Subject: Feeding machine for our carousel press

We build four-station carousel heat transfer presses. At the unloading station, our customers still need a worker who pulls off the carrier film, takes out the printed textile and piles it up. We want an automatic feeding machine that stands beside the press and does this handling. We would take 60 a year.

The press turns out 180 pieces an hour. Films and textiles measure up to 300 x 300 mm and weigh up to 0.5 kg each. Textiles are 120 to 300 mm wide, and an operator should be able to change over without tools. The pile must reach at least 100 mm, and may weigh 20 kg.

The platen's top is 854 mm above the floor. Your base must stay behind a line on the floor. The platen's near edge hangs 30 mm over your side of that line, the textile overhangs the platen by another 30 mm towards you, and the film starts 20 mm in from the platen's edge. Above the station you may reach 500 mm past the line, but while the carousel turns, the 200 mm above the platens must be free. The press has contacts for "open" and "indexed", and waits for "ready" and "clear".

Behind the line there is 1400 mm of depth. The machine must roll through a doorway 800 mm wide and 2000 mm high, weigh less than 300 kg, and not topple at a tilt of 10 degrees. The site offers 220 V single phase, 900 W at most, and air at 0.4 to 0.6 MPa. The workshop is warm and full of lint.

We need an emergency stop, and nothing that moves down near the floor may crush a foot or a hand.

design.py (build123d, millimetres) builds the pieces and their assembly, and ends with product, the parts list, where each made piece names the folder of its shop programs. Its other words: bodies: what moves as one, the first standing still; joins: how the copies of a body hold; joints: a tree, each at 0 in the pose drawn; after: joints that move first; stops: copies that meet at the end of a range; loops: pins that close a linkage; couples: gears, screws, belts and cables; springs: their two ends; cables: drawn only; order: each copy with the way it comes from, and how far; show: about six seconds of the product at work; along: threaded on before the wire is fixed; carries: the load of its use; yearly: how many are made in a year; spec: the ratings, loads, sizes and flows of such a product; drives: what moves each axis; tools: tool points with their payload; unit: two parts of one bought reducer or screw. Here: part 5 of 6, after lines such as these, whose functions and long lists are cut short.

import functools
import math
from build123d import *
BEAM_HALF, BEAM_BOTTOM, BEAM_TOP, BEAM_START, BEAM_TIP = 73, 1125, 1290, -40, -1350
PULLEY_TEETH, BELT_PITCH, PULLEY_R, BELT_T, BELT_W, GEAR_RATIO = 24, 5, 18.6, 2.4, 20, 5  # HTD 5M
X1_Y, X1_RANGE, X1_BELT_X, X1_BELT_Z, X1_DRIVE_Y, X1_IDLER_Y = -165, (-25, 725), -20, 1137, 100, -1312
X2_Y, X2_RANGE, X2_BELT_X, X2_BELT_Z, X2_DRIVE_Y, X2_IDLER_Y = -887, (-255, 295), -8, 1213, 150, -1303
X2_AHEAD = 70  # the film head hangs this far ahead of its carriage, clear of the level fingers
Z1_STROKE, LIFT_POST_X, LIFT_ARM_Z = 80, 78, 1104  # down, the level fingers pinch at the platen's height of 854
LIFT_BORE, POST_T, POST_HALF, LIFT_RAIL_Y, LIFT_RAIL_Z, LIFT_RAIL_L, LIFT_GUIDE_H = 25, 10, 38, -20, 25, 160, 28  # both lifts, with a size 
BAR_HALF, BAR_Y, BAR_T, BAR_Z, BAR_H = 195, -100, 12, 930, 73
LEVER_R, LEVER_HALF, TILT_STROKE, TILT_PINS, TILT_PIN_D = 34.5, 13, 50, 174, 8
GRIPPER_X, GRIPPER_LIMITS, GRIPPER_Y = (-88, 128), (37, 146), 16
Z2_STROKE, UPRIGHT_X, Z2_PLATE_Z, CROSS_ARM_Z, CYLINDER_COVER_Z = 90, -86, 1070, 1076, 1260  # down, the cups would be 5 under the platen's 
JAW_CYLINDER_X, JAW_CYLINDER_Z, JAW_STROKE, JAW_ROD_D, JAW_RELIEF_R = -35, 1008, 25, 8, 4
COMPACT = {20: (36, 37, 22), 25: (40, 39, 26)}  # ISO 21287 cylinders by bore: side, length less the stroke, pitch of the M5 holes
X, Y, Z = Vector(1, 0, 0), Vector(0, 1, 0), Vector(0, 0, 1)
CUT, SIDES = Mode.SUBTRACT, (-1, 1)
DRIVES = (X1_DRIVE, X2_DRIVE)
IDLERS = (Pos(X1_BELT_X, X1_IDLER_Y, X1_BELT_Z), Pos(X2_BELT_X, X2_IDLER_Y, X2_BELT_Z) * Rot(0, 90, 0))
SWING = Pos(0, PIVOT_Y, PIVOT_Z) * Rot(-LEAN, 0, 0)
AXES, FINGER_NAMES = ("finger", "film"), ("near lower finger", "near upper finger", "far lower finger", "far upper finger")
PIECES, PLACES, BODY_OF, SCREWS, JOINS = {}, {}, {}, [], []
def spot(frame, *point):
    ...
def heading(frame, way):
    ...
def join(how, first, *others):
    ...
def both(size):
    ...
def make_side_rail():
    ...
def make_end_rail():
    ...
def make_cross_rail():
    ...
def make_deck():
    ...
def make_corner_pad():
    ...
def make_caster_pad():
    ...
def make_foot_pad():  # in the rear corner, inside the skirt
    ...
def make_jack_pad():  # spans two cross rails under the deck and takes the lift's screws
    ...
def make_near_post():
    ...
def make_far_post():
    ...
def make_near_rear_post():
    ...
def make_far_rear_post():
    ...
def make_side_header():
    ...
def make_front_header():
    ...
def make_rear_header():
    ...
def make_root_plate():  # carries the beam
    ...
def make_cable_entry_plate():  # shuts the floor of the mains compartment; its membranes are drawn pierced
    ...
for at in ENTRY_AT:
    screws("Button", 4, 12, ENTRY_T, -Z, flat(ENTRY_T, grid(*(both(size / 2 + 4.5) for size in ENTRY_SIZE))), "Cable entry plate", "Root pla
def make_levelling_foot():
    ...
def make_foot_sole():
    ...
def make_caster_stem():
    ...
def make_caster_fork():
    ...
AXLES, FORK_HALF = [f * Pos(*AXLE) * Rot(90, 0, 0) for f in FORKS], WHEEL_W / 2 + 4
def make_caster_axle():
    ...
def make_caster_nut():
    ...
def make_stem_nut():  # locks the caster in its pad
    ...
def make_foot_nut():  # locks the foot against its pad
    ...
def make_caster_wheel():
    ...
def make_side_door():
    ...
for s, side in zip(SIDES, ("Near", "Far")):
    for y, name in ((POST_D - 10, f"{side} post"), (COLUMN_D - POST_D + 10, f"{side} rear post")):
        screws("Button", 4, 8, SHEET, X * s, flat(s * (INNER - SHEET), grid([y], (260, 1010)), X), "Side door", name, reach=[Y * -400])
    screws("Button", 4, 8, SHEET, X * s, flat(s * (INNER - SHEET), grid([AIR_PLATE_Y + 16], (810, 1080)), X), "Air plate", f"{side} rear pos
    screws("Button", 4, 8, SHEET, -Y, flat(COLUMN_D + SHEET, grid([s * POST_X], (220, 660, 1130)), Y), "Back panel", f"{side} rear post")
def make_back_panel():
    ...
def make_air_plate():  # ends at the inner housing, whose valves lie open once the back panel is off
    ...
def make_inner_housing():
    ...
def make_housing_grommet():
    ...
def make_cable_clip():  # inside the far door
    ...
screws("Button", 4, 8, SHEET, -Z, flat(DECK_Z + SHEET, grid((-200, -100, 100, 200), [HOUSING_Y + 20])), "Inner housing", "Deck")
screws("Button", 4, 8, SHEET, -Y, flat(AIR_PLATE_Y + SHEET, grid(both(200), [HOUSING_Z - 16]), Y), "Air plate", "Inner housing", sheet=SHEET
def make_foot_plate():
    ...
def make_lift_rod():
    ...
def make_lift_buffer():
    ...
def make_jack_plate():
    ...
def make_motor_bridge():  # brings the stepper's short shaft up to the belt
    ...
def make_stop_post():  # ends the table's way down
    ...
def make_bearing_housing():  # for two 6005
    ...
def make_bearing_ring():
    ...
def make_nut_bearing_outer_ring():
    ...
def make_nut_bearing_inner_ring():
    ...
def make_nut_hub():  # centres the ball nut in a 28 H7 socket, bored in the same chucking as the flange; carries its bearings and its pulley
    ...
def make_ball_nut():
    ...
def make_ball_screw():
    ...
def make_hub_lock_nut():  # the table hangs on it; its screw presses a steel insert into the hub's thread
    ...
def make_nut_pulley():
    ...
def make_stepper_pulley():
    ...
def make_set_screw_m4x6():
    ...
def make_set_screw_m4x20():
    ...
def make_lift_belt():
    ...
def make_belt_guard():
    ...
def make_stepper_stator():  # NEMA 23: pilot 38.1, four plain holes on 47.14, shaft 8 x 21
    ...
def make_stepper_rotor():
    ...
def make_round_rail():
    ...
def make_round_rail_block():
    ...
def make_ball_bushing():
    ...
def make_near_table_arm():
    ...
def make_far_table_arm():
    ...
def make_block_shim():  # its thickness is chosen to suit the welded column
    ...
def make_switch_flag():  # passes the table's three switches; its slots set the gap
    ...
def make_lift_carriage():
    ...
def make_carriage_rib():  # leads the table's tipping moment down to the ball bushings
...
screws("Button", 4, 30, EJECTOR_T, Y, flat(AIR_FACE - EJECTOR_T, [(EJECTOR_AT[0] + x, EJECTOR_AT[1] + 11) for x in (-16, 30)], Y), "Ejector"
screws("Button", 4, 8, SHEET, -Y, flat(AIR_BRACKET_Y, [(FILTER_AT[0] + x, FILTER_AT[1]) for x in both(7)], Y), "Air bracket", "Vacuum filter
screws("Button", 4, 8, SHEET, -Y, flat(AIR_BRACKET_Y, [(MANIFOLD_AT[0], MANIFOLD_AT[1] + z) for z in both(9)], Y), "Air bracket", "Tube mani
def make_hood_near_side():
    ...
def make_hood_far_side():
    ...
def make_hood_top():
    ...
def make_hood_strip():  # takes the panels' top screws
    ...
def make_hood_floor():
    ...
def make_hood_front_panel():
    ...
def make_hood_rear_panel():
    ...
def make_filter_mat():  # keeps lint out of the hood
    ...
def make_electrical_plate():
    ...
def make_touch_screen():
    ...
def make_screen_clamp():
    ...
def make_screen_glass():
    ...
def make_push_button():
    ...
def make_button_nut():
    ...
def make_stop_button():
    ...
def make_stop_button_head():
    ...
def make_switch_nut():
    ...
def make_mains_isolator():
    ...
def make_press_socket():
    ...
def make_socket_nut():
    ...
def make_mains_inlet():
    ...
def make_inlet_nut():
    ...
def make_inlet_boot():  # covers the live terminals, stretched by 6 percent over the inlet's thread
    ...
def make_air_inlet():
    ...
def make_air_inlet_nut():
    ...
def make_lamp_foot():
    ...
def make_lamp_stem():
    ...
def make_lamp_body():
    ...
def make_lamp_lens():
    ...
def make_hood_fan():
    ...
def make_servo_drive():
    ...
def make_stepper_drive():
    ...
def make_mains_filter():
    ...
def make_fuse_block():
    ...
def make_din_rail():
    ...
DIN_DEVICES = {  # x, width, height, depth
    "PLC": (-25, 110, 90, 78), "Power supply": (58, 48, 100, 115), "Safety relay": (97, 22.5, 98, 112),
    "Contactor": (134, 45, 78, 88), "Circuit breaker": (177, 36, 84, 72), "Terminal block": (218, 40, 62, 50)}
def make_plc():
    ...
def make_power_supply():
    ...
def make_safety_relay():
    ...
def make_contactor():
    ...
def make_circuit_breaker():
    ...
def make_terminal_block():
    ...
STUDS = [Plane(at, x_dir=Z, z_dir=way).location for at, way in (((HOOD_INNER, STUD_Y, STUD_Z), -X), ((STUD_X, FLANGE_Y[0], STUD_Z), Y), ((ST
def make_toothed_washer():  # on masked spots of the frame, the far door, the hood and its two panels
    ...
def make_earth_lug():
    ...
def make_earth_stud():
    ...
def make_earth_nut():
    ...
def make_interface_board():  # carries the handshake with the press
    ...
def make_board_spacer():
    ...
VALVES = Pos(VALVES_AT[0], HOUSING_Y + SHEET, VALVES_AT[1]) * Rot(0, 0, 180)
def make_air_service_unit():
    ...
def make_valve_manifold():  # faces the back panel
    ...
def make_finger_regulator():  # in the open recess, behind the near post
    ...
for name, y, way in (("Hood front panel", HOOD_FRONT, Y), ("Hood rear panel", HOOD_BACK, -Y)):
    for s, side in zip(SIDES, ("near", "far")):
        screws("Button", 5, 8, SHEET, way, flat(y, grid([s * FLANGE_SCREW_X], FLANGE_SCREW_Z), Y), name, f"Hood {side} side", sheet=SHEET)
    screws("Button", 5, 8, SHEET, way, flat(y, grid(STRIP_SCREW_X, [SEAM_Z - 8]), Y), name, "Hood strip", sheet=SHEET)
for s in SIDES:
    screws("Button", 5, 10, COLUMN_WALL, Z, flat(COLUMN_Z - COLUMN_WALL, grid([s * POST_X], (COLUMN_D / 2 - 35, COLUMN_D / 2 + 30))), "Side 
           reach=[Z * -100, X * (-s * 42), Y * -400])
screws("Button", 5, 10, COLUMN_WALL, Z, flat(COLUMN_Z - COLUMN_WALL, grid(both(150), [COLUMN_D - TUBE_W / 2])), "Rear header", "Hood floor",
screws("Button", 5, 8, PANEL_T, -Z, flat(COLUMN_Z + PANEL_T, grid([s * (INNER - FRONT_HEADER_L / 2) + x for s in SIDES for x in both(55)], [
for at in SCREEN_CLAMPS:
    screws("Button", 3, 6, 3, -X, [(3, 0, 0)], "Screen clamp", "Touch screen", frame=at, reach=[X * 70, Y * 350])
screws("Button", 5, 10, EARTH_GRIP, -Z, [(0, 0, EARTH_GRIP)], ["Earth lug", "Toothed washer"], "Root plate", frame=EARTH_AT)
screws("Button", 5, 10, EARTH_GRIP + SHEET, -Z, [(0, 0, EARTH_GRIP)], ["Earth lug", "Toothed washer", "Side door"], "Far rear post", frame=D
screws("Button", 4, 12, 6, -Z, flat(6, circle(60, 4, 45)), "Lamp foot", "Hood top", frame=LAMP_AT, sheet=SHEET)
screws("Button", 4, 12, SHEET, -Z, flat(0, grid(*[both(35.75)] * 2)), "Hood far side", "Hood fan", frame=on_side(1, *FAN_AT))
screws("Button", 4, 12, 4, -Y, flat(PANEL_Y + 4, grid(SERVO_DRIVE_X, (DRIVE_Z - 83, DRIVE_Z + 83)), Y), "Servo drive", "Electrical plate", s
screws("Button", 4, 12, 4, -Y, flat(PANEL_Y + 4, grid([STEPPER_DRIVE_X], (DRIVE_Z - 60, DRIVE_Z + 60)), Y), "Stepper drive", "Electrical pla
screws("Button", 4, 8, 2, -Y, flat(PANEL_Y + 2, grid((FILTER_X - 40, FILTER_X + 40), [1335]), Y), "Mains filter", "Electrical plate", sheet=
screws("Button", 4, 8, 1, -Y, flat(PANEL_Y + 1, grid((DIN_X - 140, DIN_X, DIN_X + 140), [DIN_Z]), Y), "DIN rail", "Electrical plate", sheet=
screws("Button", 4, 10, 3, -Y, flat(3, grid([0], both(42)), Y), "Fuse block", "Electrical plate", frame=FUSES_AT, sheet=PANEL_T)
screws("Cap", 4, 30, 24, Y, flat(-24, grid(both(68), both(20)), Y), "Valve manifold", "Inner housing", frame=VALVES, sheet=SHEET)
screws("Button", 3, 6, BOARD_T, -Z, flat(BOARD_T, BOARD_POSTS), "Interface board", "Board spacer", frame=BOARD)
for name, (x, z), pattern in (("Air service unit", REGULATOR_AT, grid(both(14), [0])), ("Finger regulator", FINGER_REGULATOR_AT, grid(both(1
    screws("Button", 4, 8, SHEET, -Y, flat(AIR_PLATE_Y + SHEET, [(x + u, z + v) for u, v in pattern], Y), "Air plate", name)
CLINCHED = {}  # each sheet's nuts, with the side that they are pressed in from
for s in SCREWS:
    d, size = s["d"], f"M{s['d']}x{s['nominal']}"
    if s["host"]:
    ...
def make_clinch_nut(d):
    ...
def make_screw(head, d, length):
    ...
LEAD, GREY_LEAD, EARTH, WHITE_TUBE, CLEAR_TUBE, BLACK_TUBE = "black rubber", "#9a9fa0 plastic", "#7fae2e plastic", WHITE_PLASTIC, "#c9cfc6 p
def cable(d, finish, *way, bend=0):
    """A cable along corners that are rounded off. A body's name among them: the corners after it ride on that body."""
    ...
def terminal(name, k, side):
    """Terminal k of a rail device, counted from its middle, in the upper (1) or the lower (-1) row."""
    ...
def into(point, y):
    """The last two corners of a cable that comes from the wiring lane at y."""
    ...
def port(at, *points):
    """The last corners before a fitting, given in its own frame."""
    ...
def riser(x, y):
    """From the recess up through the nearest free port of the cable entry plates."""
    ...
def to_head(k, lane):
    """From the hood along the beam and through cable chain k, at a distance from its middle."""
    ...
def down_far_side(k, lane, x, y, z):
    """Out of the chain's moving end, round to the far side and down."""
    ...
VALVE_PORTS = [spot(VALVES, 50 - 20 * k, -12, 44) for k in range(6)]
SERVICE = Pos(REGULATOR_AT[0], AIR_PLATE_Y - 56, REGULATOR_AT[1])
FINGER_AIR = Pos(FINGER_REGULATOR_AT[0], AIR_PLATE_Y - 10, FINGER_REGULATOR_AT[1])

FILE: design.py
cable(6, BLACK_TUBE, *port(VALVES, (75, -12, 0), (110, -12, 0)), (-20, 205, 700), (108, 203, 750), (108, 203, 815), (50, 222, 812), (-210, 222, 812), *port(FINGER_AIR, (-60, 0, 0), (-20, 0, 0)))
cable(6, LEAD, *port(VALVES, (-68, -24, 4), (-68, -70, 4)), (172, 152, 780), (160, 135, 930), *riser(172, 104), (100, 150, 1300), *into(terminal("PLC", -2, 1), 150))
cable(4, LEAD, *port(SERVICE, (18, -15, 20), (18, -15, 70)), *riser(163, 104), (90, 158, 1300), *into(terminal("Safety relay", 0, -1), 158))  # dump valve
cable(3, LEAD, *port(SERVICE, (-18, -15, 20), (-18, -15, 70)), *riser(150, 108), (90, 166, 1300), *into(terminal("PLC", 6, -1), 166))  # pressure switch


def from_valve(n, start):
    """Tube n of the loom from the valves, up the far side of the recess into the hood."""
    x, y = 100 + 7 * n, 190 - 4 * n
    return [start, (start.X, start.Y, start.Z + 30), (x, y, 745), (x, y, 830), *riser(140, 64), (90, 60 + 2 * n, BEAM_TOP - 20)]


# Through the finger chain: lift and tilt in pairs, the fingers' air, the air for their ejector, and the head's cable; all but the lift's own pair hang in loops for the lift's stroke
CYLINDER_SIDE, LOOM = COMPACT[LIFT_BORE][0] / 2, [(132, -128, 1050), (88, -128, 1003), (22, -128, 990), (-44, -128, 1006), (-97, -128, 1040)]
for n, side in enumerate(SIDES):
    at = spot(LIFT_CYLINDERS[0], 8 * side, CYLINDER_SIDE, (7, cylinder_length(LIFT_BORE, Z1_STROKE) - 7)[n])
    cable(4, WHITE_TUBE, *from_valve(n, VALVE_PORTS[0] + X * 2.5 * side), *to_head(0, 11 + 5 * n), *down_far_side(0, 11 + 5 * n, at.X, at.Y + 24, at.Z), at)
    at = spot(TILT_FACE, COMPACT[20][0] / 2, -8, (7, TILT_L - 7)[n])
    cable(4, CLEAR_TUBE, *from_valve(2 + n, VALVE_PORTS[1] + X * 2.5 * side), *to_head(0, 1 + 5 * n), *down_far_side(0, 1 + 5 * n, 146 + 5 * n, -118, 1110), "finger head",
          (140 + 5 * n, -62, 1040), (115 + 5 * n, -30, 945), (75, -22 - 5 * n, 1030), (48, at.Y, 1010), "tilt cylinder", at + X * 30, at, bend=30)
VALVE_END, JUNCTION = Vector(-199, BAR_Y + BAR_T / 2, BAR_Z + BAR_H + 5), [Vector(x, BAR_BACK + 28, 983) for x in range(-150, -49, 20)]
cable(6, WHITE_TUBE, *port(FINGER_AIR, (20, 0, 0), (42, 0, 0), (25, -25, 105)), *riser(-150, 110), (-80, 66, BEAM_TOP - 20), *to_head(0, -6), *down_far_side(0, -6, 153, -130, 1110), "finger head",
      *LOOM, (-138, -128, 1058), (-185, -125, 1048), (-255, -112, 1018), VALVE_END - X * 35, VALVE_END, bend=40)
cable(4, CLEAR_TUBE, *from_valve(4, VALVE_PORTS[5]), *to_head(0, -18.5), *down_far_side(0, -18.5, 159, -130, 1110), "finger head",
      *(Vector(p) + Vector(2, -4, -4) for p in LOOM), (-130, -115, 1052), VALVE_END + Vector(62, 0, 35), VALVE_END + Vector(62, 0, 5), bend=40)
cable(6, WHITE_TUBE, *into(terminal("PLC", -1, 1), 125)[::-1], (-26, 125, 1275), *to_head(0, -13), *down_far_side(0, -13, 146, -130, 1110), "finger head",
      *(Vector(p) + Vector(-2, -4, 5) for p in LOOM[:4]), (-75, -110, 1035), (-75, -95, 1082), (-50, -60, 1070), (-50, -25, 1020), *into(JUNCTION[5], -25), bend=40)
cable(4, GREY_LEAD, "finger head", *into(JUNCTION[4], -40)[::-1], (-99, -40, 1008), (-99, BAR_BACK + 1, 1008))
cable(3, GREY_LEAD, "finger head", *into(JUNCTION[3], -35)[::-1], (-50, -33, 940), "tilt cylinder", (-36, -33, LEVER_Z), (-15, -33, LEVER_Z))
cable(3, WHITE_TUBE, "finger head", *into(JUNCTION[2], -15)[::-1], (-40, -15, 1000), (200, -45, 985), (264, -66, 925), (257, -150, 905), (253, -225, 845), (253, -262, 790), (306, -268, 762),
      *port(EDGE_SENSOR, (0, 0, 68), (0, 0, 44)), bend=30)
cable(3, GREY_LEAD, "finger head", *into(JUNCTION[1], -20)[::-1], (-110, -25, 1060), (20, -45, 1075), (70, -60, 1020), (135, -110, 1030), "finger carriage", *port(LIFT_CYLINDERS[0], (38, 0, -50), (38, 0, 15), (CYLINDER_SIDE - 3, 0, 15)))
FEEDS = ([(-220, -52, 998), (-264, -126, 962), (-236, -150, 918)],  # each hangs in a loop for the tilt and for its gripper's spacing
         [(-140, -2, 1012), (85, -2, 1004), (165, -10, 1032), (224, -66, 1002), (226, -135, 972)])
for k, (fitting, feed) in enumerate(zip(Y_FITTINGS, FEEDS)):
    outlet = VALVE_END + Vector(19 + 15 * k, 7, 0)
    cable(6, WHITE_TUBE, "finger head", outlet, outlet + Y * 42, *feed, SLIDERS[k], *port(fitting, (0, 0, 36), (0, 0, 16)), bend=40)
    for n, side in enumerate(SIDES):
        cable(6, WHITE_TUBE, SLIDERS[k], *port(fitting, (0, -6 * side, -16), (0, -6 * side, -42)), *port(FINGER_ELBOWS[2 * k + n], (50, 0, 11), (19.5, 0, 11)), bend=40)

# Through the film chain: lift and jaw in pairs, the ejector's air, and the head's cable
FAR_Y, EJECTOR_TOP = X2_Y + 62, Vector(EJECTOR_AT[0], AIR_FACE - 12, EJECTOR_AT[1] + 19)
for n, side in enumerate(SIDES):
    x, at = UPRIGHT_X + POST_T - 61.5 + 2.5 * side, spot(LIFT_CYLINDERS[1], CYLINDER_SIDE, 8 * side, (7, cylinder_length(LIFT_BORE, Z2_STROKE) - 7)[n])
    cable(4, WHITE_TUBE, *from_valve(5 + n, VALVE_PORTS[2] + X * 2.5 * side), *to_head(1, 5 * n - 17), *down_far_side(1, 5 * n - 17, 120 + 5 * n, FAR_Y, 1104), (x, FAR_Y, 1104),
          (x, FAR_Y, 1205), (x, X2_Y + 40, 1205), (x - 8, X2_Y + 22, 1205), at - X * 19, at, bend=14)
    cable(6, CLEAR_TUBE, *from_valve(7 + n, VALVE_PORTS[3] + X * 3 * side), *to_head(1, 7 * n - 5), *down_far_side(1, 7 * n - 5, 132 + 7 * n, FAR_Y, 1190), ((125, 138)[n], X2_Y - (66, 78)[n], (1160, 1130)[n]),
          *port(BLUE_ELBOWS[5 - n], (45, 0, 11), (19.5, 0, 11)))
cable(6, CLEAR_TUBE, *from_valve(9, VALVE_PORTS[4]), *to_head(1, 9), *down_far_side(1, 9, 146, FAR_Y, 1180), (105, X2_Y - 70, 1160), *port(BLUE_ELBOWS[2], (45, 0, 11), (19.5, 0, 11)))
cable(6, GREY_LEAD, *into(terminal("PLC", 0, 1), 135)[::-1], (53, 135, 1275), *to_head(1, 16), *down_far_side(1, 16, 153, FAR_Y, 1170), (120, X2_Y - 50, 1112), EJECTOR_TOP + Vector(25, 0, 30), EJECTOR_TOP + X * 25)
cable(3, GREY_LEAD, "film carriage", *port(GAP_SWITCH, (-5.5, -31, 0), (-5.5, -50 - X2_AHEAD, 0), (-8, -80 - X2_AHEAD, -28)), EJECTOR_TOP + Vector(35, 0, 22), EJECTOR_TOP + X * 35)
cable(6, CLEAR_TUBE, "film carriage", *port(BLUE_ELBOWS[1], (19.5, 0, 11), (40, 0, 11)), (40, -972, 1075), (10, -960, 1108), EJECTOR_TOP + Z * 30, EJECTOR_TOP)
cable(13, WHITE_TUBE, "film carriage", EJECTOR_TOP + Vector(-32, -12, -5), (-26, -985, 1072), (-75, -990, 1052), (-108, -960, 1062), (-72, -948, 1104), (-66, -926, 1104), bend=40)  # reed switch leads in spiral wrap
SAG, JAW_SIDE = [(70, -968, 1018), (0, -960, 996), (-75, -935, 1004)], COMPACT[20][0] / 2
for n, start in enumerate(([*port(BLUE_ELBOWS[0], (19.5, 0, 11), (30, 0, 11))], [*port(BLUE_ELBOWS[3], (19.5, 0, 11), (30, 0, 11)), (112, -975, 1018)])):
    at, lane = spot(JAW_FACE, -8, -JAW_SIDE, (7, cylinder_length(20, JAW_STROKE) - 7)[n]), Vector(0, -6 * n, 0)
    cable(6, BLACK_TUBE, "film carriage", *start, *(Vector(p) + lane for p in SAG[n ^ 1:2]), "film head", Vector(SAG[2]) + lane, (-74 + 7 * n, -890, 1016), "film float", at - Y * 36, at, bend=35)
cable(5, LEAD, "film carriage", EJECTOR_TOP + Vector(44, 0, -30), (80, AIR_FACE - 12, 1040), *(Vector(p) + Z * 5 for p in SAG[:2]), "film head", (-80, -932, 1012), (-58, -880, 1022),
      "film float", *port(JAW_FACE, (0, -JAW_SIDE - 35, 25), (0, 3 - JAW_SIDE, 25)), bend=35)
FILTER = Pos(FILTER_AT[0], AIR_FACE - 20, FILTER_AT[1])
cable(6, WHITE_TUBE, "film carriage", *port(FILTER, (0, 0, -32), (0, 0, -56), (-45, 0, -62), (-85, 4, -40)), EJECTOR_TOP + Vector(25, 0, -80), EJECTOR_TOP + Vector(25, 0, -57), bend=35)
cable(6, WHITE_TUBE, "film carriage", spot(FILTER, 0, 0, 32), spot(Y_FITTINGS[2], 0, 0, 16))
for side, at, x in zip(SIDES, CUP_ELBOWS, (-50, 98)):
    cable(6, CLEAR_TUBE, "film carriage", *port(Y_FITTINGS[2], (0, 6 * side, -16), (0, 6 * side, -50)), (160, -890, 1165), (170, -880, 1060), "film head",
          (135, -872, 1010 + 7 * (side < 0)), (x, -872, 1050 - 20 * (side > 0)), "film float", (x, -872, 968), *port(at, (42, 0, 11), (19.5, 0, 11)))

# ======================================================================= Joins and order of assembly

def copies(*names):
    """Copies by name; the name of a piece stands for all its copies."""
    return [c for n in names for c in ([f"{n}-{k + 1}" for k in range(len(PLACES[n]))] if n in PLACES else [n])]


def put(what, way=None, travel=200, **more):
    """One step. what: a piece, a copy, several of these, or a group; way: where it comes from, or a list of moves."""
    if isinstance(what, dict):
        before, names, held = [dict(group=what["name"], steps=what["steps"])], ["@" + what["name"]], what["copies"]
    else:
        before, names = [], copies(*([what] if isinstance(what, str) else what))
        held = set(names)
    way = {} if way is None else {"path": [list(w) for w in way]} if isinstance(way, list) else {"from": list(way), "travel": travel}
    return [*before, {"put": names, **way, **more}], held


def group(name, *moves):
    """Steps in a row; each screw goes in as soon as all that it holds is there."""
    steps, there = [], set()
    for new, held in moves:
        steps += new
        there |= held
        ready = {}
        for s in SCREWS:
            if s["copy"] not in there and s["needs"] <= there:
                out = tuple(round(-v * (s["length"] + s["sunk"] + 2), 3) + 0 for v in s["way"])
                ready.setdefault((out, *s["reach"]), []).append(s["copy"])
        for path, names in ready.items():
            steps.append({"put": names, "path": [list(move) for move in path]})
            there |= set(names)
    return dict(name=name, steps=steps, copies=there)


def numbered(k, *names):
    return [f"{n}-{k}" for n in names]


POSTS = ("Near post-1", "Far post-1", "Near rear post-1", "Far rear post-1")
for k, (front, rear) in enumerate(zip(POSTS[:2], POSTS[2:]), 1):  # MAG welds, dressed flush on the outside
    join("weld", f"Side rail-{k}", *copies("End rail", "Cross rail"), "Deck-1", *numbered(k, "Corner pad", "Caster pad", "Foot pad"))
    join("weld", f"Corner pad-{k}", "End rail-1")
    join("weld", f"Caster pad-{k}", "Cross rail-1")
    join("weld", f"Foot pad-{k}", "End rail-2")
    join("weld", front, "Deck-1", *numbered(k, "Side header", "Front header"))
    join("weld", rear, "Deck-1", f"Side header-{k}", "Rear header-1")
    join("weld", "Root plate-1", *numbered(k, "Side header", "Front header"))
join("weld", "Root plate-1", "Rear header-1")
join("weld", "Deck-1", *copies("End rail", "Cross rail"))
join("weld", "Lift carriage-1", "Upper shelf-1", "Lower shelf-1", "Near table arm-1", "Far table arm-1")
join("weld", "Upper shelf-1", "Near table arm-1", "Far table arm-1")
for rib in copies("Carriage rib"):
    join("weld", rib, "Lift carriage-1", "Upper shelf-1", "Lower shelf-1")
join("weld", "Hood top-1", "Hood near side-1", "Hood far side-1", *copies("Hood strip"))
join("weld", "Hood floor-1", "Hood near side-1", "Hood far side-1")
join("weld", "Jack pad-1", "Deck-1", "Cross rail-1", "Cross rail-2")
join("press", "Root plate-1", "Root dowel-1", "Diamond pin-1")
join("press", "Clamp jaw-1", *copies("Jaw bush"))
join("press", "Tilt fork-1", "Tilt pin-1")
join("snap", "Clevis clip-1", "Clevis pin-1")
join("press", "Mains inlet-1", "Inlet boot-1")
EARTHED = ("Hood far side-1", "Hood front panel-1", "Hood rear panel-1")
for sheet, stud in zip(EARTHED, copies("Earth stud")):
    join("press", sheet, stud)
for k in (1, 2):
    join("press", f"Idler-{k}", f"Bearing outer ring-{2 * k - 1}", f"Bearing outer ring-{2 * k}")
    join("press", f"Lug-{k}", f"Bearing outer ring-{k + 4}")
    join("press", f"Guide block-{k}", f"Float bush-{2 * k - 1}", f"Float bush-{2 * k}")
    join("clamp", f"Gearbox sun coupling-{k}", f"Servo rotor-{k}")
    join("glue", "Jack plate-1", f"Lift buffer-{k}")
join("glue", "Hood rear panel-1", "Filter mat-1")
join("glue", "Side door-2", *copies("Cable clip"))
join("glue", "Suction bar-1", "Jaw pad-1")
join("glue", "Touch screen-1", "Screen glass-1")
for name in DIN_DEVICES:
    join("snap", f"{name}-1", "DIN rail-1")


def belt_drive(k):
    out = heading(DRIVES[k - 1], Z)
    return group(f"{AXES[k - 1]} drive", put(("Motor mount", "Film motor mount")[k - 1]), put(numbered(k, "Gearbox housing", "Gearbox output shaft", "Gearbox sun coupling"), -out),
                 put(f"Drive pulley-{k}", out), put(f"Set screw M5x6-{k}", -Y), put(numbered(k, "Servo stator", "Servo rotor"), -out))


def idler(k, carrier):
    out, rings = heading(IDLERS[k - 1], Z), ("Bearing outer ring", "Bearing inner ring")
    wheel = group(f"{AXES[k - 1]} idler wheel", put(f"Idler-{k}"), put(numbered(2 * k - 1, *rings), -out), put(f"Idler spacer-{k}", out), put(numbered(2 * k, *rings), out))
    return group(f"{AXES[k - 1]} idler", put(carrier), put(f"Idler axle-{k}", out), put(f"End washer-{2 * k}", -out), put(wheel, out), put(f"End washer-{2 * k - 1}", out))


def gripper(k):
    down, front = heading(SWING, -Z), heading(SWING, -Y)
    return group(f"gripper {k}", put(f"Finger mount-{k}"), *(put(numbered(n, "Finger base", "Soft finger"), down) for n in (2 * k - 1, 2 * k)),
                 put(f"Finger elbow-{2 * k - 1}", -front), put(f"Finger elbow-{2 * k}", front))


def caster(k):
    out = heading(AXLES[k - 1], Z)
    return group(f"caster {k}", put(numbered(k, "Caster stem", "Caster fork", "Caster wheel")), put(f"Caster axle-{k}", out), put(f"Caster nut-{k}", -out))


def pivot(k):
    out = X * SIDES[k - 1]
    return put(f"Pivot spacer-{k}", out), put(numbered(k + 4, "Bearing outer ring", "Bearing inner ring"), out), put(f"Pivot screw-{k}", out)


def foot(k):
    return group(f"foot {k}", put(numbered(k, "Levelling foot", "Foot sole")), put(f"Foot nut-{k}", Z))


def clinched(sheet):
    return group(sheet.lower(), put(sheet), *(put(clinch, way, 10) for clinch, way in CLINCHED[sheet]))


def edged(name):
    return put(name, in_place="wound")


def earthed(k):
    """The stud of a hood sheet, with its toothed washer, lug and nut."""
    out = heading(STUDS[k - 1], Z)
    return put(f"Earth stud-{k}", -out, 20), put(f"Toothed washer-{k + 2}", out, 20), put(f"Earth lug-{k + 2}", out, 20), put(f"Earth nut-{k}", out, 20)


def lift(k, post, plate):
    """A post with its rail and cylinder, and the plate that they lift."""
    name, out = AXES[k - 1].title(), heading(LIFTS[k - 1], X)
    cylinder = group(f"{AXES[k - 1]} lift cylinder", put([f"{name} lift cylinder", f"{name} lift rod"]), put(f"Cylinder plate-{k}", Z), put(f"Rod nut-{k}", -Z), put(f"Floating joint-{k}", -Z))
    return [put(group(f"{AXES[k - 1]} lift", put(post), put(f"Lift rail-{k}", out), put(f"Lift rail block-{k}", Z), put(f"Lift slide-{k}", out), put(cylinder, out)), [Z * 3, out * 300]), put(plate, -Z)]


DOWN, FRONT = heading(SWING, -Z), heading(SWING, -Y)
JACK = group("screw jack", put("Jack plate"), put("Lift buffer", -Z), put("Stop post", Z), put(["Stop buffer-5", "Stop buffer-6"], Z),
             put(group("nut bearing", put("Bearing housing"), *(put(numbered(k, "Nut bearing outer ring", "Nut bearing inner ring"), Z) for k in (1, 2)), put("Bearing ring", Z)), Z),
             put("Nut hub", -Z), put("Nut pulley", Z), put("Set screw M4x6", X, 20), put("Hub lock nut", Z), put(["Ball screw", "Ball nut"], -Z, 450),
             put("Motor bridge", Z), put(["Stepper stator", "Stepper rotor"], -Z), put("Stepper pulley", Z), put("Set screw M4x20", X, 30),
             put("Lift belt", in_place="wound"),  # laid over both pulleys while the motor is slid in
             put("Belt guard", Z), put("Screw plate", Z), put("Heavy washer-1", Z))
LIFT = group("table lift", put("Lift carriage"), put("Upper shelf", Y), put("Lower shelf", Y), put("Carriage rib", Y), put(clinched("Near table arm-1"), -X), put(clinched("Far table arm-1"), X),
             put("Ball bushing", Z), put("Trip bush", Y), put("Trip switch", Y),
             put(JACK, [Z * -12, Y * 300]), put(["Heavy washer-2", "Heavy washer-3"], Z), put("Lift rod", -Z, 300), put("Foot plate", -Z))
STOP_GROUPS = [group(f"stop {k}", put(f"Stop block-{k}"), put(f"Stop buffer-{k}", heading(STOPS[k - 1], -Y))) for k in range(1, 5)]
BEAM = group("beam", put("Beam plate"), put("Spine", Z), put("Finger rail", -Z), put("Film rail", Z), put(["Rail block-1", "Rail block-2"], Y, 500), put(["Rail block-3", "Rail block-4"], Y, 700),
             *(put(g, heading(at, Z)) for g, at in zip(STOP_GROUPS, STOPS)), put([f"Limit switch-{k}" for k in (1, 2, 3)], -Z), put([f"Limit switch-{k}" for k in (4, 5, 6)], Z),
             put("Window block", Z), put(idler(2, "End block"), Z), put([f"Heavy washer-{k}" for k in (4, 5, 6)], -Z), put("End block nut", -Z), put("End jack screw", -Y), put(belt_drive(2), Z),
             put("Idler block", -Z), put(idler(1, "Idler plate"), -Z), put(group("jack screw", put("Jack screw"), put("Jack nut", Y)), -Y),
             put(group("finger carriage plate", put("Finger carriage"), put("Belt block-1", -X)), -Z), put("Film belt", in_place="threaded"),
             put(group("film carriage plate", put("Film carriage"), put("Belt block-2", -Z), put("Drop plate", -Z)), Z, 250), put("Stop buffer-7", Y, 30), put("Gap switch", [X * -1, Z * -100]),
             put("Belt clamp-2", [Z * -3, X * -150]))
SWING_GROUP = group("swing bar", put("Swing bar"), put("Tilt lever", DOWN), put("Gripper rail", DOWN),
                    *(step for k, s in enumerate(SIDES, 1) for step in (put(f"Gripper rail block-{k}", X * s), put(f"Slider-{k}", DOWN), put(gripper(k), DOWN))), put("Slotted bar", FRONT), put("Star knob", FRONT))
FINGER_HEAD = group("finger head", put("Cross bar"), put("Gusset", Y), put("Tilt fork", Y), put("Head junction box", Y), put(["Finger valve", "Finger valve coil"], Z), put("Lug", -Y),
                    put("Arm bracket", Y), put(SWING_GROUP, -Y), *pivot(1), *pivot(2),
                    put(group("tilt cylinder", put(["Tilt cylinder", "Tilt rod"]), put("Rod nut-3", -Y), put("Rod clevis", -Y)), -Z), put("Clevis pin", X, 25), put("Clevis clip", -Z), put("Tilt pin", -X),
                    put("Sensor arm", X), put("Edge sensor", X), put("Sensor nut-1", -X), put("Sensor nut-2", X))
SUCTION = group("suction bar", put("Suction bar"), put("Jaw pad", -Z), put("Suction cup", -Z), put("Vacuum elbow-1", -X), put("Vacuum elbow-2", X))
JAW = group("clamp jaw", put("Clamp jaw"), put("Jaw bush-1", X, 20), put("Jaw bush-2", -X, 20), put("Jaw cross rod", -Y))
JAW_DRIVE = group("jaw cylinder", put("Jaw bracket"), put(["Jaw cylinder", "Jaw cylinder rod"], Z), put("Rod nut-4", -Z), put("Jaw yoke", -Z))

FLOAT = group("float bar", put("Float bar"), put("Float rod", Z), put(JAW_DRIVE, Z), put("Jaw lug", -Z), put(SUCTION, -Z), put(JAW, Y), put("Jaw pivot-1", -X), put("Jaw pivot-2", X), put("Float spring", Z))
FILM_HEAD = group("film head", put("Head frame"), *(put(group(f"guide block {k}", put(f"Guide block-{k}"), put(f"Float bush-{2 * k - 1}", -Z), put(f"Float bush-{2 * k}", Z)), Z) for k in (1, 2)),
                  put(FLOAT, -Z), put("Spring rod", Z))
AIR_GROUP = group("air bracket", put(clinched("Air bracket-1")), put(["Ejector", "Ejector silencer"], -Y), put("Vacuum filter", -Y), put("Tube manifold", -Y), *(put(c, -Y) for c in copies("Blue elbow")))
HOOD = group("hood", put(clinched("Hood top-1")), *(put(clinched(c), -Z) for c in copies("Hood strip")), put(clinched("Hood near side-1"), -X), put(clinched("Hood far side-1"), X), put(clinched("Hood floor-1"), -Z), *earthed(1),
             put(["Touch screen", "Screen glass"], -X), put("Screen clamp", X, 80), put("Push button", -X), put(["Stop button", "Stop button head"], -X), put(["Button nut", "Switch nut-1"], X, 80),
             put(["Mains isolator", "Press socket"], X), put(["Switch nut-2", "Socket nut"], -X, 80), put("Hood fan", -X), put(["Lamp foot", "Lamp stem", "Lamp body", "Lamp lens"], Z))
ORDER = group(
    "robot", put("Side rail-1"), put("End rail-1", -Y), put("End rail-2", Y), put("Cross rail", Z), put("Side rail-2", X), put("Foot pad", Z), put(["Corner pad", "Caster pad"], -Z), put("Deck", Z), put("Jack pad", -Z),
    put(POSTS, Z), put(["Side header", "Front header"], Z), put("Rear header", Z), put("Root plate", Z), put(["Root dowel", "Diamond pin"], Z), put("Cable entry plate", Z), put("Toothed washer-1", Z), put("Earth lug-1", Z),
    *(put(caster(k), -Z) for k in range(1, 5)), *(put(f"Stem nut-{k}", [Z * 10, X * (-s * 100), Z * -100]) for k, s in enumerate(SIDES * 2, 1)),
    put("Side door-1", X), put("Side door-2", -X), put("Cable clip", -X), put(["Mains inlet", "Air inlet"], X), put(["Inlet nut", "Air inlet nut"], -X), put("Inlet boot", -X),
    put("Round rail-1", X), put("Round rail-2", -X), put("Round rail block", Z),
    put(group("inner housing", put(clinched("Inner housing-1")), edged("Housing grommet"), put([f"Limit switch-{k}" for k in (7, 8, 9)], -Y), put("Valve manifold", Y)), Y, 300),
    put("Toothed washer-2", [X * -10, Y * 200]), put("Earth lug-2", [X * -10, Y * 200]),
    put(group("air plate", put("Air plate"), put(["Air service unit", "Finger regulator"], -Y)), Y), put(LIFT, -Y, 300),
    put(["Block shim", "Switch flag"], [Z * 150, Y * -900]),
    *(put(foot(k), -Z) for k in range(1, 5)),
    put(BEAM, Z, 300), put(belt_drive(1), -Z, 60), put("Finger belt", in_place="threaded"), put("Belt clamp-1", [X * -15, Z * -80]),
    put(group("beam cover", put(clinched("Beam cover-1")), edged("Beam grommet")), Z), put("Beam far wall", [X * 1, Y * -1400]), put("Window plate", -X),
    *lift(1, "Lift post", group("lift arm", put("Lift arm"), put("Hanger", -Z))), put(FINGER_HEAD, [X * -3, Z * -40, Y * -400]),
    put(group("cross arm", put("Cross arm"), put("Chain post", Z)), -Z, 320), *lift(2, "Upright", group("lift plate", put("Lift plate"), put("Head hanger", -Z))),
    put("Cylinder cover", [Z * 250]), edged("Cover grommet"), put(FILM_HEAD, -Z), put("Head cover", [Y * -3, X * -450]), put(AIR_GROUP, -Y),
    put(["Finger chain bracket", "Film chain bracket"], Z), *(put([f"{a} chain lower run", f"{a} chain upper run"], -X) for a in ("Film", "Finger")),
    put(clinched("Electrical plate-1"), Z, 400), put(["Servo drive", "Stepper drive", "Mains filter", "Fuse block", "DIN rail", "Board spacer"], Y), put("Interface board", Y), put(list(DIN_DEVICES), Y),
    put(HOOD, Z, 400), put(group("front panel", put("Hood front panel"), *earthed(2)), [Y * -15, Z * 320]),
    put(group("rear panel", put("Hood rear panel"), *earthed(3), put("Filter mat", -Y)), Y), put("Back panel", Y),
    put("Lift cover", -Y, 700), put("Table top", Z, 40),
    put(group("stack sensor", put("Stack sensor bracket"), put("Stack sensor", heading(STACK_AT, -Y))), -Y),
    put("Y fitting", -Y, 300), put("Cable tag", -Y), put("Cable tie", in_place="tied"))["steps"]

if __name__ == "__main__":
    assembly = Compound(children=[
        *[at * make_side_rail() for at in PLACES["Side rail"]],  # Side rail
        *[at * make_end_rail() for at in PLACES["End rail"]],  # End rail
        *[at * make_cross_rail() for at in PLACES["Cross rail"]],  # Cross rail
        PLACES["Deck"][0] * make_deck(),  # Deck-1
        *[at * make_corner_pad() for at in PLACES["Corner pad"]],  # Corner pad
        *[at * make_caster_pad() for at in PLACES["Caster pad"]],  # Caster pad
        *[at * make_foot_pad() for at in PLACES["Foot pad"]],  # Foot pad
        PLACES["Jack pad"][0] * make_jack_pad(),  # Jack pad-1
        PLACES["Near post"][0] * make_near_post(),  # Near post-1
        PLACES["Far post"][0] * make_far_post(),  # Far post-1
        PLACES["Near rear post"][0] * make_near_rear_post(),  # Near rear post-1
        PLACES["Far rear post"][0] * make_far_rear_post(),  # Far rear post-1
        *[at * make_side_header() for at in PLACES["Side header"]],  # Side header
        *[at * make_front_header() for at in PLACES["Front header"]],  # Front header
        PLACES["Rear header"][0] * make_rear_header(),  # Rear header-1
        PLACES["Root plate"][0] * make_root_plate(),  # Root plate-1
        *[at * make_cable_entry_plate() for at in PLACES["Cable entry plate"]],  # Cable entry plate
        *[at * make_levelling_foot() for at in PLACES["Levelling foot"]],  # Levelling foot
        *[at * make_foot_sole() for at in PLACES["Foot sole"]],  # Foot sole
        *[at * make_caster_stem() for at in PLACES["Caster stem"]],  # Caster stem
        *[at * make_caster_fork() for at in PLACES["Caster fork"]],  # Caster fork
        *[at * make_caster_axle() for at in PLACES["Caster axle"]],  # Caster axle
        *[at * make_caster_nut() for at in PLACES["Caster nut"]],  # Caster nut
        *[at * make_stem_nut() for at in PLACES["Stem nut"]],  # Stem nut
        *[at * make_foot_nut() for at in PLACES["Foot nut"]],  # Foot nut
        *[at * make_caster_wheel() for at in PLACES["Caster wheel"]],  # Caster wheel
        *[at * make_side_door() for at in PLACES["Side door"]],  # Side door
        PLACES["Back panel"][0] * make_back_panel(),  # Back panel-1
        PLACES["Air plate"][0] * make_air_plate(),  # Air plate-1
        PLACES["Inner housing"][0] * make_inner_housing(),  # Inner housing-1
        PLACES["Housing grommet"][0] * make_housing_grommet(),  # Housing grommet-1
        *[at * make_cable_clip() for at in PLACES["Cable clip"]],  # Cable clip
        PLACES["Foot plate"][0] * make_foot_plate(),  # Foot plate-1
        *[at * make_lift_rod() for at in PLACES["Lift rod"]],  # Lift rod
        *[at * make_lift_buffer() for at in PLACES["Lift buffer"]],  # Lift buffer
        PLACES["Jack plate"][0] * make_jack_plate(),  # Jack plate-1
        PLACES["Motor bridge"][0] * make_motor_bridge(),  # Motor bridge-1
        *[at * make_stop_post() for at in PLACES["Stop post"]],  # Stop post
        PLACES["Bearing housing"][0] * make_bearing_housing(),  # Bearing housing-1
        PLACES["Bearing ring"][0] * make_bearing_ring(),  # Bearing ring-1
        *[at * make_nut_bearing_outer_ring() for at in PLACES["Nut bearing outer ring"]],  # Nut bearing outer ring
        *[at * make_nut_bearing_inner_ring() for at in PLACES["Nut bearing inner ring"]],  # Nut bearing inner ring
        PLACES["Nut hub"][0] * make_nut_hub(),  # Nut hub-1
        PLACES["Ball nut"][0] * make_ball_nut(),  # Ball nut-1
        PLACES["Ball screw"][0] * make_ball_screw(),  # Ball screw-1
        PLACES["Hub lock nut"][0] * make_hub_lock_nut(),  # Hub lock nut-1
        PLACES["Nut pulley"][0] * make_nut_pulley(),  # Nut pulley-1
        PLACES["Stepper pulley"][0] * make_stepper_pulley(),  # Stepper pulley-1
        PLACES["Set screw M4x6"][0] * make_set_screw_m4x6(),  # Set screw M4x6-1
        PLACES["Set screw M4x20"][0] * make_set_screw_m4x20(),  # Set screw M4x20-1
        PLACES["Lift belt"][0] * make_lift_belt(),  # Lift belt-1
        PLACES["Belt guard"][0] * make_belt_guard(),  # Belt guard-1
        PLACES["Stepper stator"][0] * make_stepper_stator(),  # Stepper stator-1
        PLACES["Stepper rotor"][0] * make_stepper_rotor(),  # Stepper rotor-1
        *[at * make_round_rail() for at in PLACES["Round rail"]],  # Round rail
        *[at * make_round_rail_block() for at in PLACES["Round rail block"]],  # Round rail block
        *[at * make_ball_bushing() for at in PLACES["Ball bushing"]],  # Ball bushing
        PLACES["Near table arm"][0] * make_near_table_arm(),  # Near table arm-1
        PLACES["Far table arm"][0] * make_far_table_arm(),  # Far table arm-1
        *[at * make_block_shim() for at in PLACES["Block shim"]],  # Block shim
        PLACES["Switch flag"][0] * make_switch_flag(),  # Switch flag-1
        PLACES["Lift carriage"][0] * make_lift_carriage(),  # Lift carriage-1
        *[at * make_carriage_rib() for at in PLACES["Carriage rib"]],  # Carriage rib
        PLACES["Upper shelf"][0] * make_upper_shelf(),  # Upper shelf-1
        PLACES["Screw plate"][0] * make_screw_plate(),  # Screw plate-1
        PLACES["Lower shelf"][0] * make_lower_shelf(),  # Lower shelf-1
        *[at * make_heavy_washer() for at in PLACES["Heavy washer"]],  # Heavy washer
        PLACES["Table top"][0] * make_table_top(),  # Table top-1
        PLACES["Lift cover"][0] * make_lift_cover(),  # Lift cover-1
        *[at * make_trip_bush() for at in PLACES["Trip bush"]],  # Trip bush
        PLACES["Trip switch"][0] * make_trip_switch(),  # Trip switch-1
        PLACES["Stack sensor bracket"][0] * make_stack_sensor_bracket(),  # Stack sensor bracket-1
        PLACES["Stack sensor"][0] * make_stack_sensor(),  # Stack sensor-1
        PLACES["Cable tag"][0] * make_cable_tag(),  # Cable tag-1
        *[at * make_cable_tie() for at in PLACES["Cable tie"]],  # Cable tie
        PLACES["Beam plate"][0] * make_beam_plate(),  # Beam plate-1
        PLACES["Root dowel"][0] * make_root_dowel(),  # Root dowel-1
        PLACES["Diamond pin"][0] * make_diamond_pin(),  # Diamond pin-1
        PLACES["Spine"][0] * make_spine(),  # Spine-1
        PLACES["Finger rail"][0] * make_finger_rail(),  # Finger rail-1
        PLACES["Film rail"][0] * make_film_rail(),  # Film rail-1
        *[at * make_rail_block() for at in PLACES["Rail block"]],  # Rail block
        *[at * make_stop_block() for at in PLACES["Stop block"]],  # Stop block
        *[at * make_stop_buffer() for at in PLACES["Stop buffer"]],  # Stop buffer
        *[at * make_limit_switch() for at in PLACES["Limit switch"]],  # Limit switch
        PLACES["Motor mount"][0] * make_motor_mount(),  # Motor mount-1
        PLACES["Film motor mount"][0] * make_film_motor_mount(),  # Film motor mount-1
        *[at * make_gearbox_housing() for at in PLACES["Gearbox housing"]],  # Gearbox housing
        *[at * make_gearbox_output_shaft() for at in PLACES["Gearbox output shaft"]],  # Gearbox output shaft
        *[at * make_gearbox_sun_coupling() for at in PLACES["Gearbox sun coupling"]],  # Gearbox sun coupling
        *[at * make_servo_stator() for at in PLACES["Servo stator"]],  # Servo stator
        *[at * make_servo_rotor() for at in PLACES["Servo rotor"]],  # Servo rotor
        *[at * make_drive_pulley() for at in PLACES["Drive pulley"]],  # Drive pulley
        *[at * make_set_screw_m5x6() for at in PLACES["Set screw M5x6"]],  # Set screw M5x6
        PLACES["Finger belt"][0] * make_finger_belt(),  # Finger belt-1
        PLACES["Film belt"][0] * make_film_belt(),  # Film belt-1
        *[at * make_idler() for at in PLACES["Idler"]],  # Idler
        *[at * make_idler_axle() for at in PLACES["Idler axle"]],  # Idler axle
        *[at * make_idler_spacer() for at in PLACES["Idler spacer"]],  # Idler spacer
        *[at * make_end_washer() for at in PLACES["End washer"]],  # End washer
        *[at * make_bearing_outer_ring() for at in PLACES["Bearing outer ring"]],  # Bearing outer ring
        *[at * make_bearing_inner_ring() for at in PLACES["Bearing inner ring"]],  # Bearing inner ring
        PLACES["Idler plate"][0] * make_idler_plate(),  # Idler plate-1
        PLACES["Idler block"][0] * make_idler_block(),  # Idler block-1
        PLACES["Jack screw"][0] * make_jack_screw(),  # Jack screw-1
        PLACES["Jack nut"][0] * make_jack_nut(),  # Jack nut-1
        PLACES["End block"][0] * make_end_block(),  # End block-1
        PLACES["End jack screw"][0] * make_end_jack_screw(),  # End jack screw-1
        PLACES["End block nut"][0] * make_end_block_nut(),  # End block nut-1
        *[at * make_belt_block() for at in PLACES["Belt block"]],  # Belt block
        *[at * make_belt_clamp() for at in PLACES["Belt clamp"]],  # Belt clamp
        PLACES["Window block"][0] * make_window_block(),  # Window block-1
        PLACES["Window plate"][0] * make_window_plate(),  # Window plate-1
        PLACES["Beam cover"][0] * make_beam_cover(),  # Beam cover-1
        PLACES["Beam grommet"][0] * make_beam_grommet(),  # Beam grommet-1
        PLACES["Beam far wall"][0] * make_beam_far_wall(),  # Beam far wall-1
        PLACES["Finger chain lower run"][0] * make_finger_chain_lower_run(),  # Finger chain lower run-1
        PLACES["Finger chain upper run"][0] * make_finger_chain_upper_run(),  # Finger chain upper run-1
        PLACES["Film chain lower run"][0] * make_film_chain_lower_run(),  # Film chain lower run-1
        PLACES["Film chain upper run"][0] * make_film_chain_upper_run(),  # Film chain upper run-1
        PLACES["Finger lift cylinder"][0] * make_finger_lift_cylinder(),  # Finger lift cylinder-1
        PLACES["Finger lift rod"][0] * make_finger_lift_rod(),  # Finger lift rod-1
        PLACES["Film lift cylinder"][0] * make_film_lift_cylinder(),  # Film lift cylinder-1
        PLACES["Film lift rod"][0] * make_film_lift_rod(),  # Film lift rod-1
        *[at * make_floating_joint() for at in PLACES["Floating joint"]],  # Floating joint
        *[at * make_cylinder_plate() for at in PLACES["Cylinder plate"]],  # Cylinder plate
        *[at * make_lift_rail() for at in PLACES["Lift rail"]],  # Lift rail
        *[at * make_lift_rail_block() for at in PLACES["Lift rail block"]],  # Lift rail block
        *[at * make_lift_slide() for at in PLACES["Lift slide"]],  # Lift slide
        PLACES["Finger carriage"][0] * make_finger_carriage(),  # Finger carriage-1
        PLACES["Lift post"][0] * make_lift_post(),  # Lift post-1
        PLACES["Finger chain bracket"][0] * make_finger_chain_bracket(),  # Finger chain bracket-1
        PLACES["Lift arm"][0] * make_lift_arm(),  # Lift arm-1
        PLACES["Hanger"][0] * make_hanger(),  # Hanger-1
        PLACES["Gusset"][0] * make_gusset(),  # Gusset-1
        PLACES["Cross bar"][0] * make_cross_bar(),  # Cross bar-1
        *[at * make_lug() for at in PLACES["Lug"]],  # Lug
        *[at * make_pivot_screw() for at in PLACES["Pivot screw"]],  # Pivot screw
        *[at * make_pivot_spacer() for at in PLACES["Pivot spacer"]],  # Pivot spacer
        PLACES["Swing bar"][0] * make_swing_bar(),  # Swing bar-1
        PLACES["Slotted bar"][0] * make_slotted_bar(),  # Slotted bar-1
        PLACES["Tilt lever"][0] * make_tilt_lever(),  # Tilt lever-1
        PLACES["Tilt fork"][0] * make_tilt_fork(),  # Tilt fork-1
        PLACES["Tilt pin"][0] * make_tilt_pin(),  # Tilt pin-1
        PLACES["Tilt cylinder"][0] * make_tilt_cylinder(),  # Tilt cylinder-1
        PLACES["Tilt rod"][0] * make_tilt_rod(),  # Tilt rod-1
        PLACES["Rod clevis"][0] * make_rod_clevis(),  # Rod clevis-1
        PLACES["Clevis pin"][0] * make_clevis_pin(),  # Clevis pin-1
        PLACES["Clevis clip"][0] * make_clevis_clip(),  # Clevis clip-1
        *[at * make_gripper_rail() for at in PLACES["Gripper rail"]],  # Gripper rail
        *[at * make_gripper_rail_block() for at in PLACES["Gripper rail block"]],  # Gripper rail block
        *[at * make_slider() for at in PLACES["Slider"]],  # Slider
        *[at * make_finger_mount() for at in PLACES["Finger mount"]],  # Finger mount
        *[at * make_star_knob() for at in PLACES["Star knob"]],  # Star knob
        *[at * make_finger_base() for at in PLACES["Finger base"]],  # Finger base
        *[at * make_soft_finger() for at in PLACES["Soft finger"]],  # Soft finger
        *[at * make_finger_elbow() for at in PLACES["Finger elbow"]],  # Finger elbow
        *[at * make_y_fitting() for at in PLACES["Y fitting"]],  # Y fitting
        PLACES["Finger valve"][0] * make_finger_valve(),  # Finger valve-1
        PLACES["Finger valve coil"][0] * make_finger_valve_coil(),  # Finger valve coil-1
        PLACES["Head junction box"][0] * make_head_junction_box(),  # Head junction box-1
        PLACES["Arm bracket"][0] * make_arm_bracket(),  # Arm bracket-1
        PLACES["Sensor arm"][0] * make_sensor_arm(),  # Sensor arm-1
        PLACES["Edge sensor"][0] * make_edge_sensor(),  # Edge sensor-1
        *[at * make_sensor_nut() for at in PLACES["Sensor nut"]],  # Sensor nut
        PLACES["Film carriage"][0] * make_film_carriage(),  # Film carriage-1
        PLACES["Drop plate"][0] * make_drop_plate(),  # Drop plate-1
        PLACES["Gap switch"][0] * make_gap_switch(),  # Gap switch-1
        PLACES["Cross arm"][0] * make_cross_arm(),  # Cross arm-1
        PLACES["Chain post"][0] * make_chain_post(),  # Chain post-1
        PLACES["Film chain bracket"][0] * make_film_chain_bracket(),  # Film chain bracket-1
        PLACES["Upright"][0] * make_upright(),  # Upright-1
        PLACES["Cylinder cover"][0] * make_cylinder_cover(),  # Cylinder cover-1
        PLACES["Cover grommet"][0] * make_cover_grommet(),  # Cover grommet-1
        PLACES["Lift plate"][0] * make_lift_plate(),  # Lift plate-1
        PLACES["Head hanger"][0] * make_head_hanger(),  # Head hanger-1
        PLACES["Head frame"][0] * make_head_frame(),  # Head frame-1
        PLACES["Head cover"][0] * make_head_cover(),  # Head cover-1
        *[at * make_guide_block() for at in PLACES["Guide block"]],  # Guide block
        *[at * make_float_bush() for at in PLACES["Float bush"]],  # Float bush
        PLACES["Float bar"][0] * make_float_bar(),  # Float bar-1
        *[at * make_float_rod() for at in PLACES["Float rod"]],  # Float rod
        *[at * make_spring_rod() for at in PLACES["Spring rod"]],  # Spring rod
        *[at * make_float_spring() for at in PLACES["Float spring"]],  # Float spring
        *[at * make_jaw_lug() for at in PLACES["Jaw lug"]],  # Jaw lug
        PLACES["Clamp jaw"][0] * make_clamp_jaw(),  # Clamp jaw-1
        *[at * make_jaw_bush() for at in PLACES["Jaw bush"]],  # Jaw bush
        *[at * make_jaw_pivot() for at in PLACES["Jaw pivot"]],  # Jaw pivot
        PLACES["Jaw cross rod"][0] * make_jaw_cross_rod(),  # Jaw cross rod-1
        PLACES["Jaw cylinder"][0] * make_jaw_cylinder(),  # Jaw cylinder-1
        PLACES["Jaw cylinder rod"][0] * make_jaw_cylinder_rod(),  # Jaw cylinder rod-1
        PLACES["Jaw yoke"][0] * make_jaw_yoke(),  # Jaw yoke-1
        PLACES["Jaw bracket"][0] * make_jaw_bracket(),  # Jaw bracket-1
        *[at * make_rod_nut() for at in PLACES["Rod nut"]],  # Rod nut
        PLACES["Suction bar"][0] * make_suction_bar(),  # Suction bar-1
        PLACES["Jaw pad"][0] * make_jaw_pad(),  # Jaw pad-1
        *[at * make_suction_cup() for at in PLACES["Suction cup"]],  # Suction cup
        *[at * make_vacuum_elbow() for at in PLACES["Vacuum elbow"]],  # Vacuum elbow
        PLACES["Air bracket"][0] * make_air_bracket(),  # Air bracket-1
        PLACES["Ejector"][0] * make_ejector(),  # Ejector-1
        PLACES["Ejector silencer"][0] * make_ejector_silencer(),  # Ejector silencer-1
        PLACES["Vacuum filter"][0] * make_vacuum_filter(),  # Vacuum filter-1
        PLACES["Tube manifold"][0] * make_tube_manifold(),  # Tube manifold-1
        *[at * make_blue_elbow() for at in PLACES["Blue elbow"]],  # Blue elbow
        PLACES["Hood near side"][0] * make_hood_near_side(),  # Hood near side-1
        PLACES["Hood far side"][0] * make_hood_far_side(),  # Hood far side-1
        PLACES["Hood top"][0] * make_hood_top(),  # Hood top-1
        *[at * make_hood_strip() for at in PLACES["Hood strip"]],  # Hood strip
        PLACES["Hood floor"][0] * make_hood_floor(),  # Hood floor-1
        PLACES["Hood front panel"][0] * make_hood_front_panel(),  # Hood front panel-1
        PLACES["Hood rear panel"][0] * make_hood_rear_panel(),  # Hood rear panel-1
        PLACES["Filter mat"][0] * make_filter_mat(),  # Filter mat-1
        PLACES["Electrical plate"][0] * make_electrical_plate(),  # Electrical plate-1
        PLACES["Touch screen"][0] * make_touch_screen(),  # Touch screen-1
        *[at * make_screen_clamp() for at in PLACES["Screen clamp"]],  # Screen clamp
        PLACES["Screen glass"][0] * make_screen_glass(),  # Screen glass-1
        *[at * make_push_button() for at in PLACES["Push button"]],  # Push button
        *[at * make_button_nut() for at in PLACES["Button nut"]],  # Button nut
        PLACES["Stop button"][0] * make_stop_button(),  # Stop button-1
        PLACES["Stop button head"][0] * make_stop_button_head(),  # Stop button head-1
        *[at * make_switch_nut() for at in PLACES["Switch nut"]],  # Switch nut
        PLACES["Mains isolator"][0] * make_mains_isolator(),  # Mains isolator-1
        PLACES["Press socket"][0] * make_press_socket(),  # Press socket-1
        PLACES["Socket nut"][0] * make_socket_nut(),  # Socket nut-1
        PLACES["Mains inlet"][0] * make_mains_inlet(),  # Mains inlet-1
        PLACES["Inlet nut"][0] * make_inlet_nut(),  # Inlet nut-1
        PLACES["Inlet boot"][0] * make_inlet_boot(),  # Inlet boot-1
        PLACES["Air inlet"][0] * make_air_inlet(),  # Air inlet-1
        PLACES["Air inlet nut"][0] * make_air_inlet_nut(),  # Air inlet nut-1
        PLACES["Lamp foot"][0] * make_lamp_foot(),  # Lamp foot-1
        PLACES["Lamp stem"][0] * make_lamp_stem(),  # Lamp stem-1
        PLACES["Lamp body"][0] * make_lamp_body(),  # Lamp body-1
        PLACES["Lamp lens"][0] * make_lamp_lens(),  # Lamp lens-1
        PLACES["Hood fan"][0] * make_hood_fan(),  # Hood fan-1
        *[at * make_servo_drive() for at in PLACES["Servo drive"]],  # Servo drive
        PLACES["Stepper drive"][0] * make_stepper_drive(),  # Stepper drive-1
        PLACES["Mains filter"][0] * make_mains_filter(),  # Mains filter-1
        PLACES["Fuse block"][0] * make_fuse_block(),  # Fuse block-1
        PLACES["DIN rail"][0] * make_din_rail(),  # DIN rail-1
        PLACES["PLC"][0] * make_plc(),  # PLC-1
        PLACES["Power supply"][0] * make_power_supply(),  # Power supply-1
        PLACES["Safety relay"][0] * make_safety_relay(),  # Safety relay-1
        PLACES["Contactor"][0] * make_contactor(),  # Contactor-1
        PLACES["Circuit breaker"][0] * make_circuit_breaker(),  # Circuit breaker-1
        PLACES["Terminal block"][0] * make_terminal_block(),  # Terminal block-1
        *[at * make_toothed_washer() for at in PLACES["Toothed washer"]],  # Toothed washer
        *[at * make_earth_lug() for at in PLACES["Earth lug"]],  # Earth lug
        *[at * make_earth_stud() for at in PLACES["Earth stud"]],  # Earth stud
        *[at * make_earth_nut() for at in PLACES["Earth nut"]],  # Earth nut
        PLACES["Interface board"][0] * make_interface_board(),  # Interface board-1
        *[at * make_board_spacer() for at in PLACES["Board spacer"]],  # Board spacer
        PLACES["Air service unit"][0] * make_air_service_unit(),  # Air service unit-1
        PLACES["Valve manifold"][0] * make_valve_manifold(),  # Valve manifold-1
        PLACES["Finger regulator"][0] * make_finger_regulator(),  # Finger regulator-1
        *[at * make_screw("Button", 4, 12) for at in PLACES["Button screw M4x12"]],  # Button screw M4x12
        *[at * make_screw("Button", 4, 8) for at in PLACES["Button screw M4x8"]],  # Button screw M4x8
        *[at * make_clinch_nut(4) for at in PLACES["Clinch nut M4"]],  # Clinch nut M4
        *[at * make_screw("Countersunk", 6, 20) for at in PLACES["Countersunk screw M6x20"]],  # Countersunk screw M6x20
        *[at * make_screw("Cap", 6, 25) for at in PLACES["Cap screw M6x25"]],  # Cap screw M6x25
        *[at * make_screw("Washer", 6, 25) for at in PLACES["Washer screw M6x25"]],  # Washer screw M6x25
        *[at * make_screw("Cap", 5, 20) for at in PLACES["Cap screw M5x20"]],  # Cap screw M5x20
        *[at * make_screw("Cap", 5, 16) for at in PLACES["Cap screw M5x16"]],  # Cap screw M5x16
        *[at * make_screw("Cap", 4, 10) for at in PLACES["Cap screw M4x10"]],  # Cap screw M4x10
        *[at * make_screw("Washer", 5, 25) for at in PLACES["Washer screw M5x25"]],  # Washer screw M5x25
        *[at * make_screw("Cap", 6, 16) for at in PLACES["Cap screw M6x16"]],  # Cap screw M6x16
        *[at * make_screw("Cap", 6, 20) for at in PLACES["Cap screw M6x20"]],  # Cap screw M6x20
        *[at * make_screw("Cap", 3, 12) for at in PLACES["Cap screw M3x12"]],  # Cap screw M3x12
        *[at * make_screw("Cap", 4, 12) for at in PLACES["Cap screw M4x12"]],  # Cap screw M4x12
        *[at * make_screw("Cap", 5, 10) for at in PLACES["Cap screw M5x10"]],  # Cap screw M5x10
        *[at * make_screw("Washer", 5, 16) for at in PLACES["Washer screw M5x16"]],  # Washer screw M5x16
        *[at * make_clinch_nut(5) for at in PLACES["Clinch nut M5"]],  # Clinch nut M5
        *[at * make_screw("Button", 5, 8) for at in PLACES["Button screw M5x8"]],  # Button screw M5x8
        *[at * make_screw("Button", 5, 12) for at in PLACES["Button screw M5x12"]],  # Button screw M5x12
        *[at * make_screw("Cap", 3, 8) for at in PLACES["Cap screw M3x8"]],  # Cap screw M3x8
        *[at * make_clinch_nut(3) for at in PLACES["Clinch nut M3"]],  # Clinch nut M3
        *[at * make_screw("Cap", 10, 25) for at in PLACES["Cap screw M10x25"]],  # Cap screw M10x25
        *[at * make_screw("Cap", 6, 50) for at in PLACES["Cap screw M6x50"]],  # Cap screw M6x50
        *[at * make_screw("Cap", 4, 16) for at in PLACES["Cap screw M4x16"]],  # Cap screw M4x16
        *[at * make_screw("Button", 4, 16) for at in PLACES["Button screw M4x16"]],  # Button screw M4x16
        *[at * make_screw("Cap", 4, 30) for at in PLACES["Cap screw M4x30"]],  # Cap screw M4x30
        *[at * make_screw("Cap", 5, 40) for at in PLACES["Cap screw M5x40"]],  # Cap screw M5x40
        *[at * make_screw("Button", 6, 20) for at in PLACES["Button screw M6x20"]],  # Button screw M6x20
        *[at * make_screw("Washer", 8, 65) for at in PLACES["Washer screw M8x65"]],  # Washer screw M8x65
        PLACES["Cap screw M6x70"][0] * make_screw("Cap", 6, 70),  # Cap screw M6x70-1
        *[at * make_screw("Button", 5, 10) for at in PLACES["Button screw M5x10"]],  # Button screw M5x10
        *[at * make_screw("Cap", 4, 20) for at in PLACES["Cap screw M4x20"]],  # Cap screw M4x20
        *[at * make_screw("Button", 5, 16) for at in PLACES["Button screw M5x16"]],  # Button screw M5x16
        *[at * make_screw("Countersunk", 6, 25) for at in PLACES["Countersunk screw M6x25"]],  # Countersunk screw M6x25
        *[at * make_screw("Cap", 5, 25) for at in PLACES["Cap screw M5x25"]],  # Cap screw M5x25
        *[at * make_screw("Cap", 3, 16) for at in PLACES["Cap screw M3x16"]],  # Cap screw M3x16
        *[at * make_screw("Countersunk", 5, 20) for at in PLACES["Countersunk screw M5x20"]],  # Countersunk screw M5x20
        *[at * make_screw("Cap", 4, 25) for at in PLACES["Cap screw M4x25"]],  # Cap screw M4x25
        *[at * make_screw("Button", 4, 30) for at in PLACES["Button screw M4x30"]],  # Button screw M4x30
        *[at * make_screw("Button", 3, 6) for at in PLACES["Button screw M3x6"]],  # Button screw M3x6
        *[at * make_screw("Button", 4, 10) for at in PLACES["Button screw M4x10"]],  # Button screw M4x10
    ])


# ======================================================================= The product

def joint(name, kind, on, moves, at, axis, span=None, **more):
    return {"name": name, "type": kind, "on": on, "moves": moves, "at": list(at), "axis": list(axis), **({"range": list(span)} if span else {}), **more}


def drive(name, fixed, moving, rated, peak, speed, **more):
    return {"joint": name, "by": [fixed, moving], "rated": rated, "peak": peak, "speed": speed, **more}


def stops(name, span, low, high):
    return [{"joint": name, "at": at, "between": list(pair)} for at, pair in zip(span, (low, high))]


PULLEY_TURN = 360 / (PULLEY_TEETH * BELT_PITCH)  # degrees for each mm of belt
PULLEY_AXES, X_RANGES = (-Z, X), (X1_RANGE, X2_RANGE)
Z1_RANGE, Z2_RANGE, TILT_TRAVEL = (0, Z1_STROKE), (0, Z2_STROKE), both(TILT_STROKE / 2)
SPACINGS = [(GRIPPER_LIMITS[0] - abs(x), GRIPPER_LIMITS[1] - abs(x)) for x in GRIPPER_X]
OPEN, SHUT = ({n: angle for n in FINGER_NAMES} for angle in (8, 0))

product = {
    "name": "Two-head feeding robot for a heat transfer press",
    "yearly": 60,
    "pieces": PIECES,
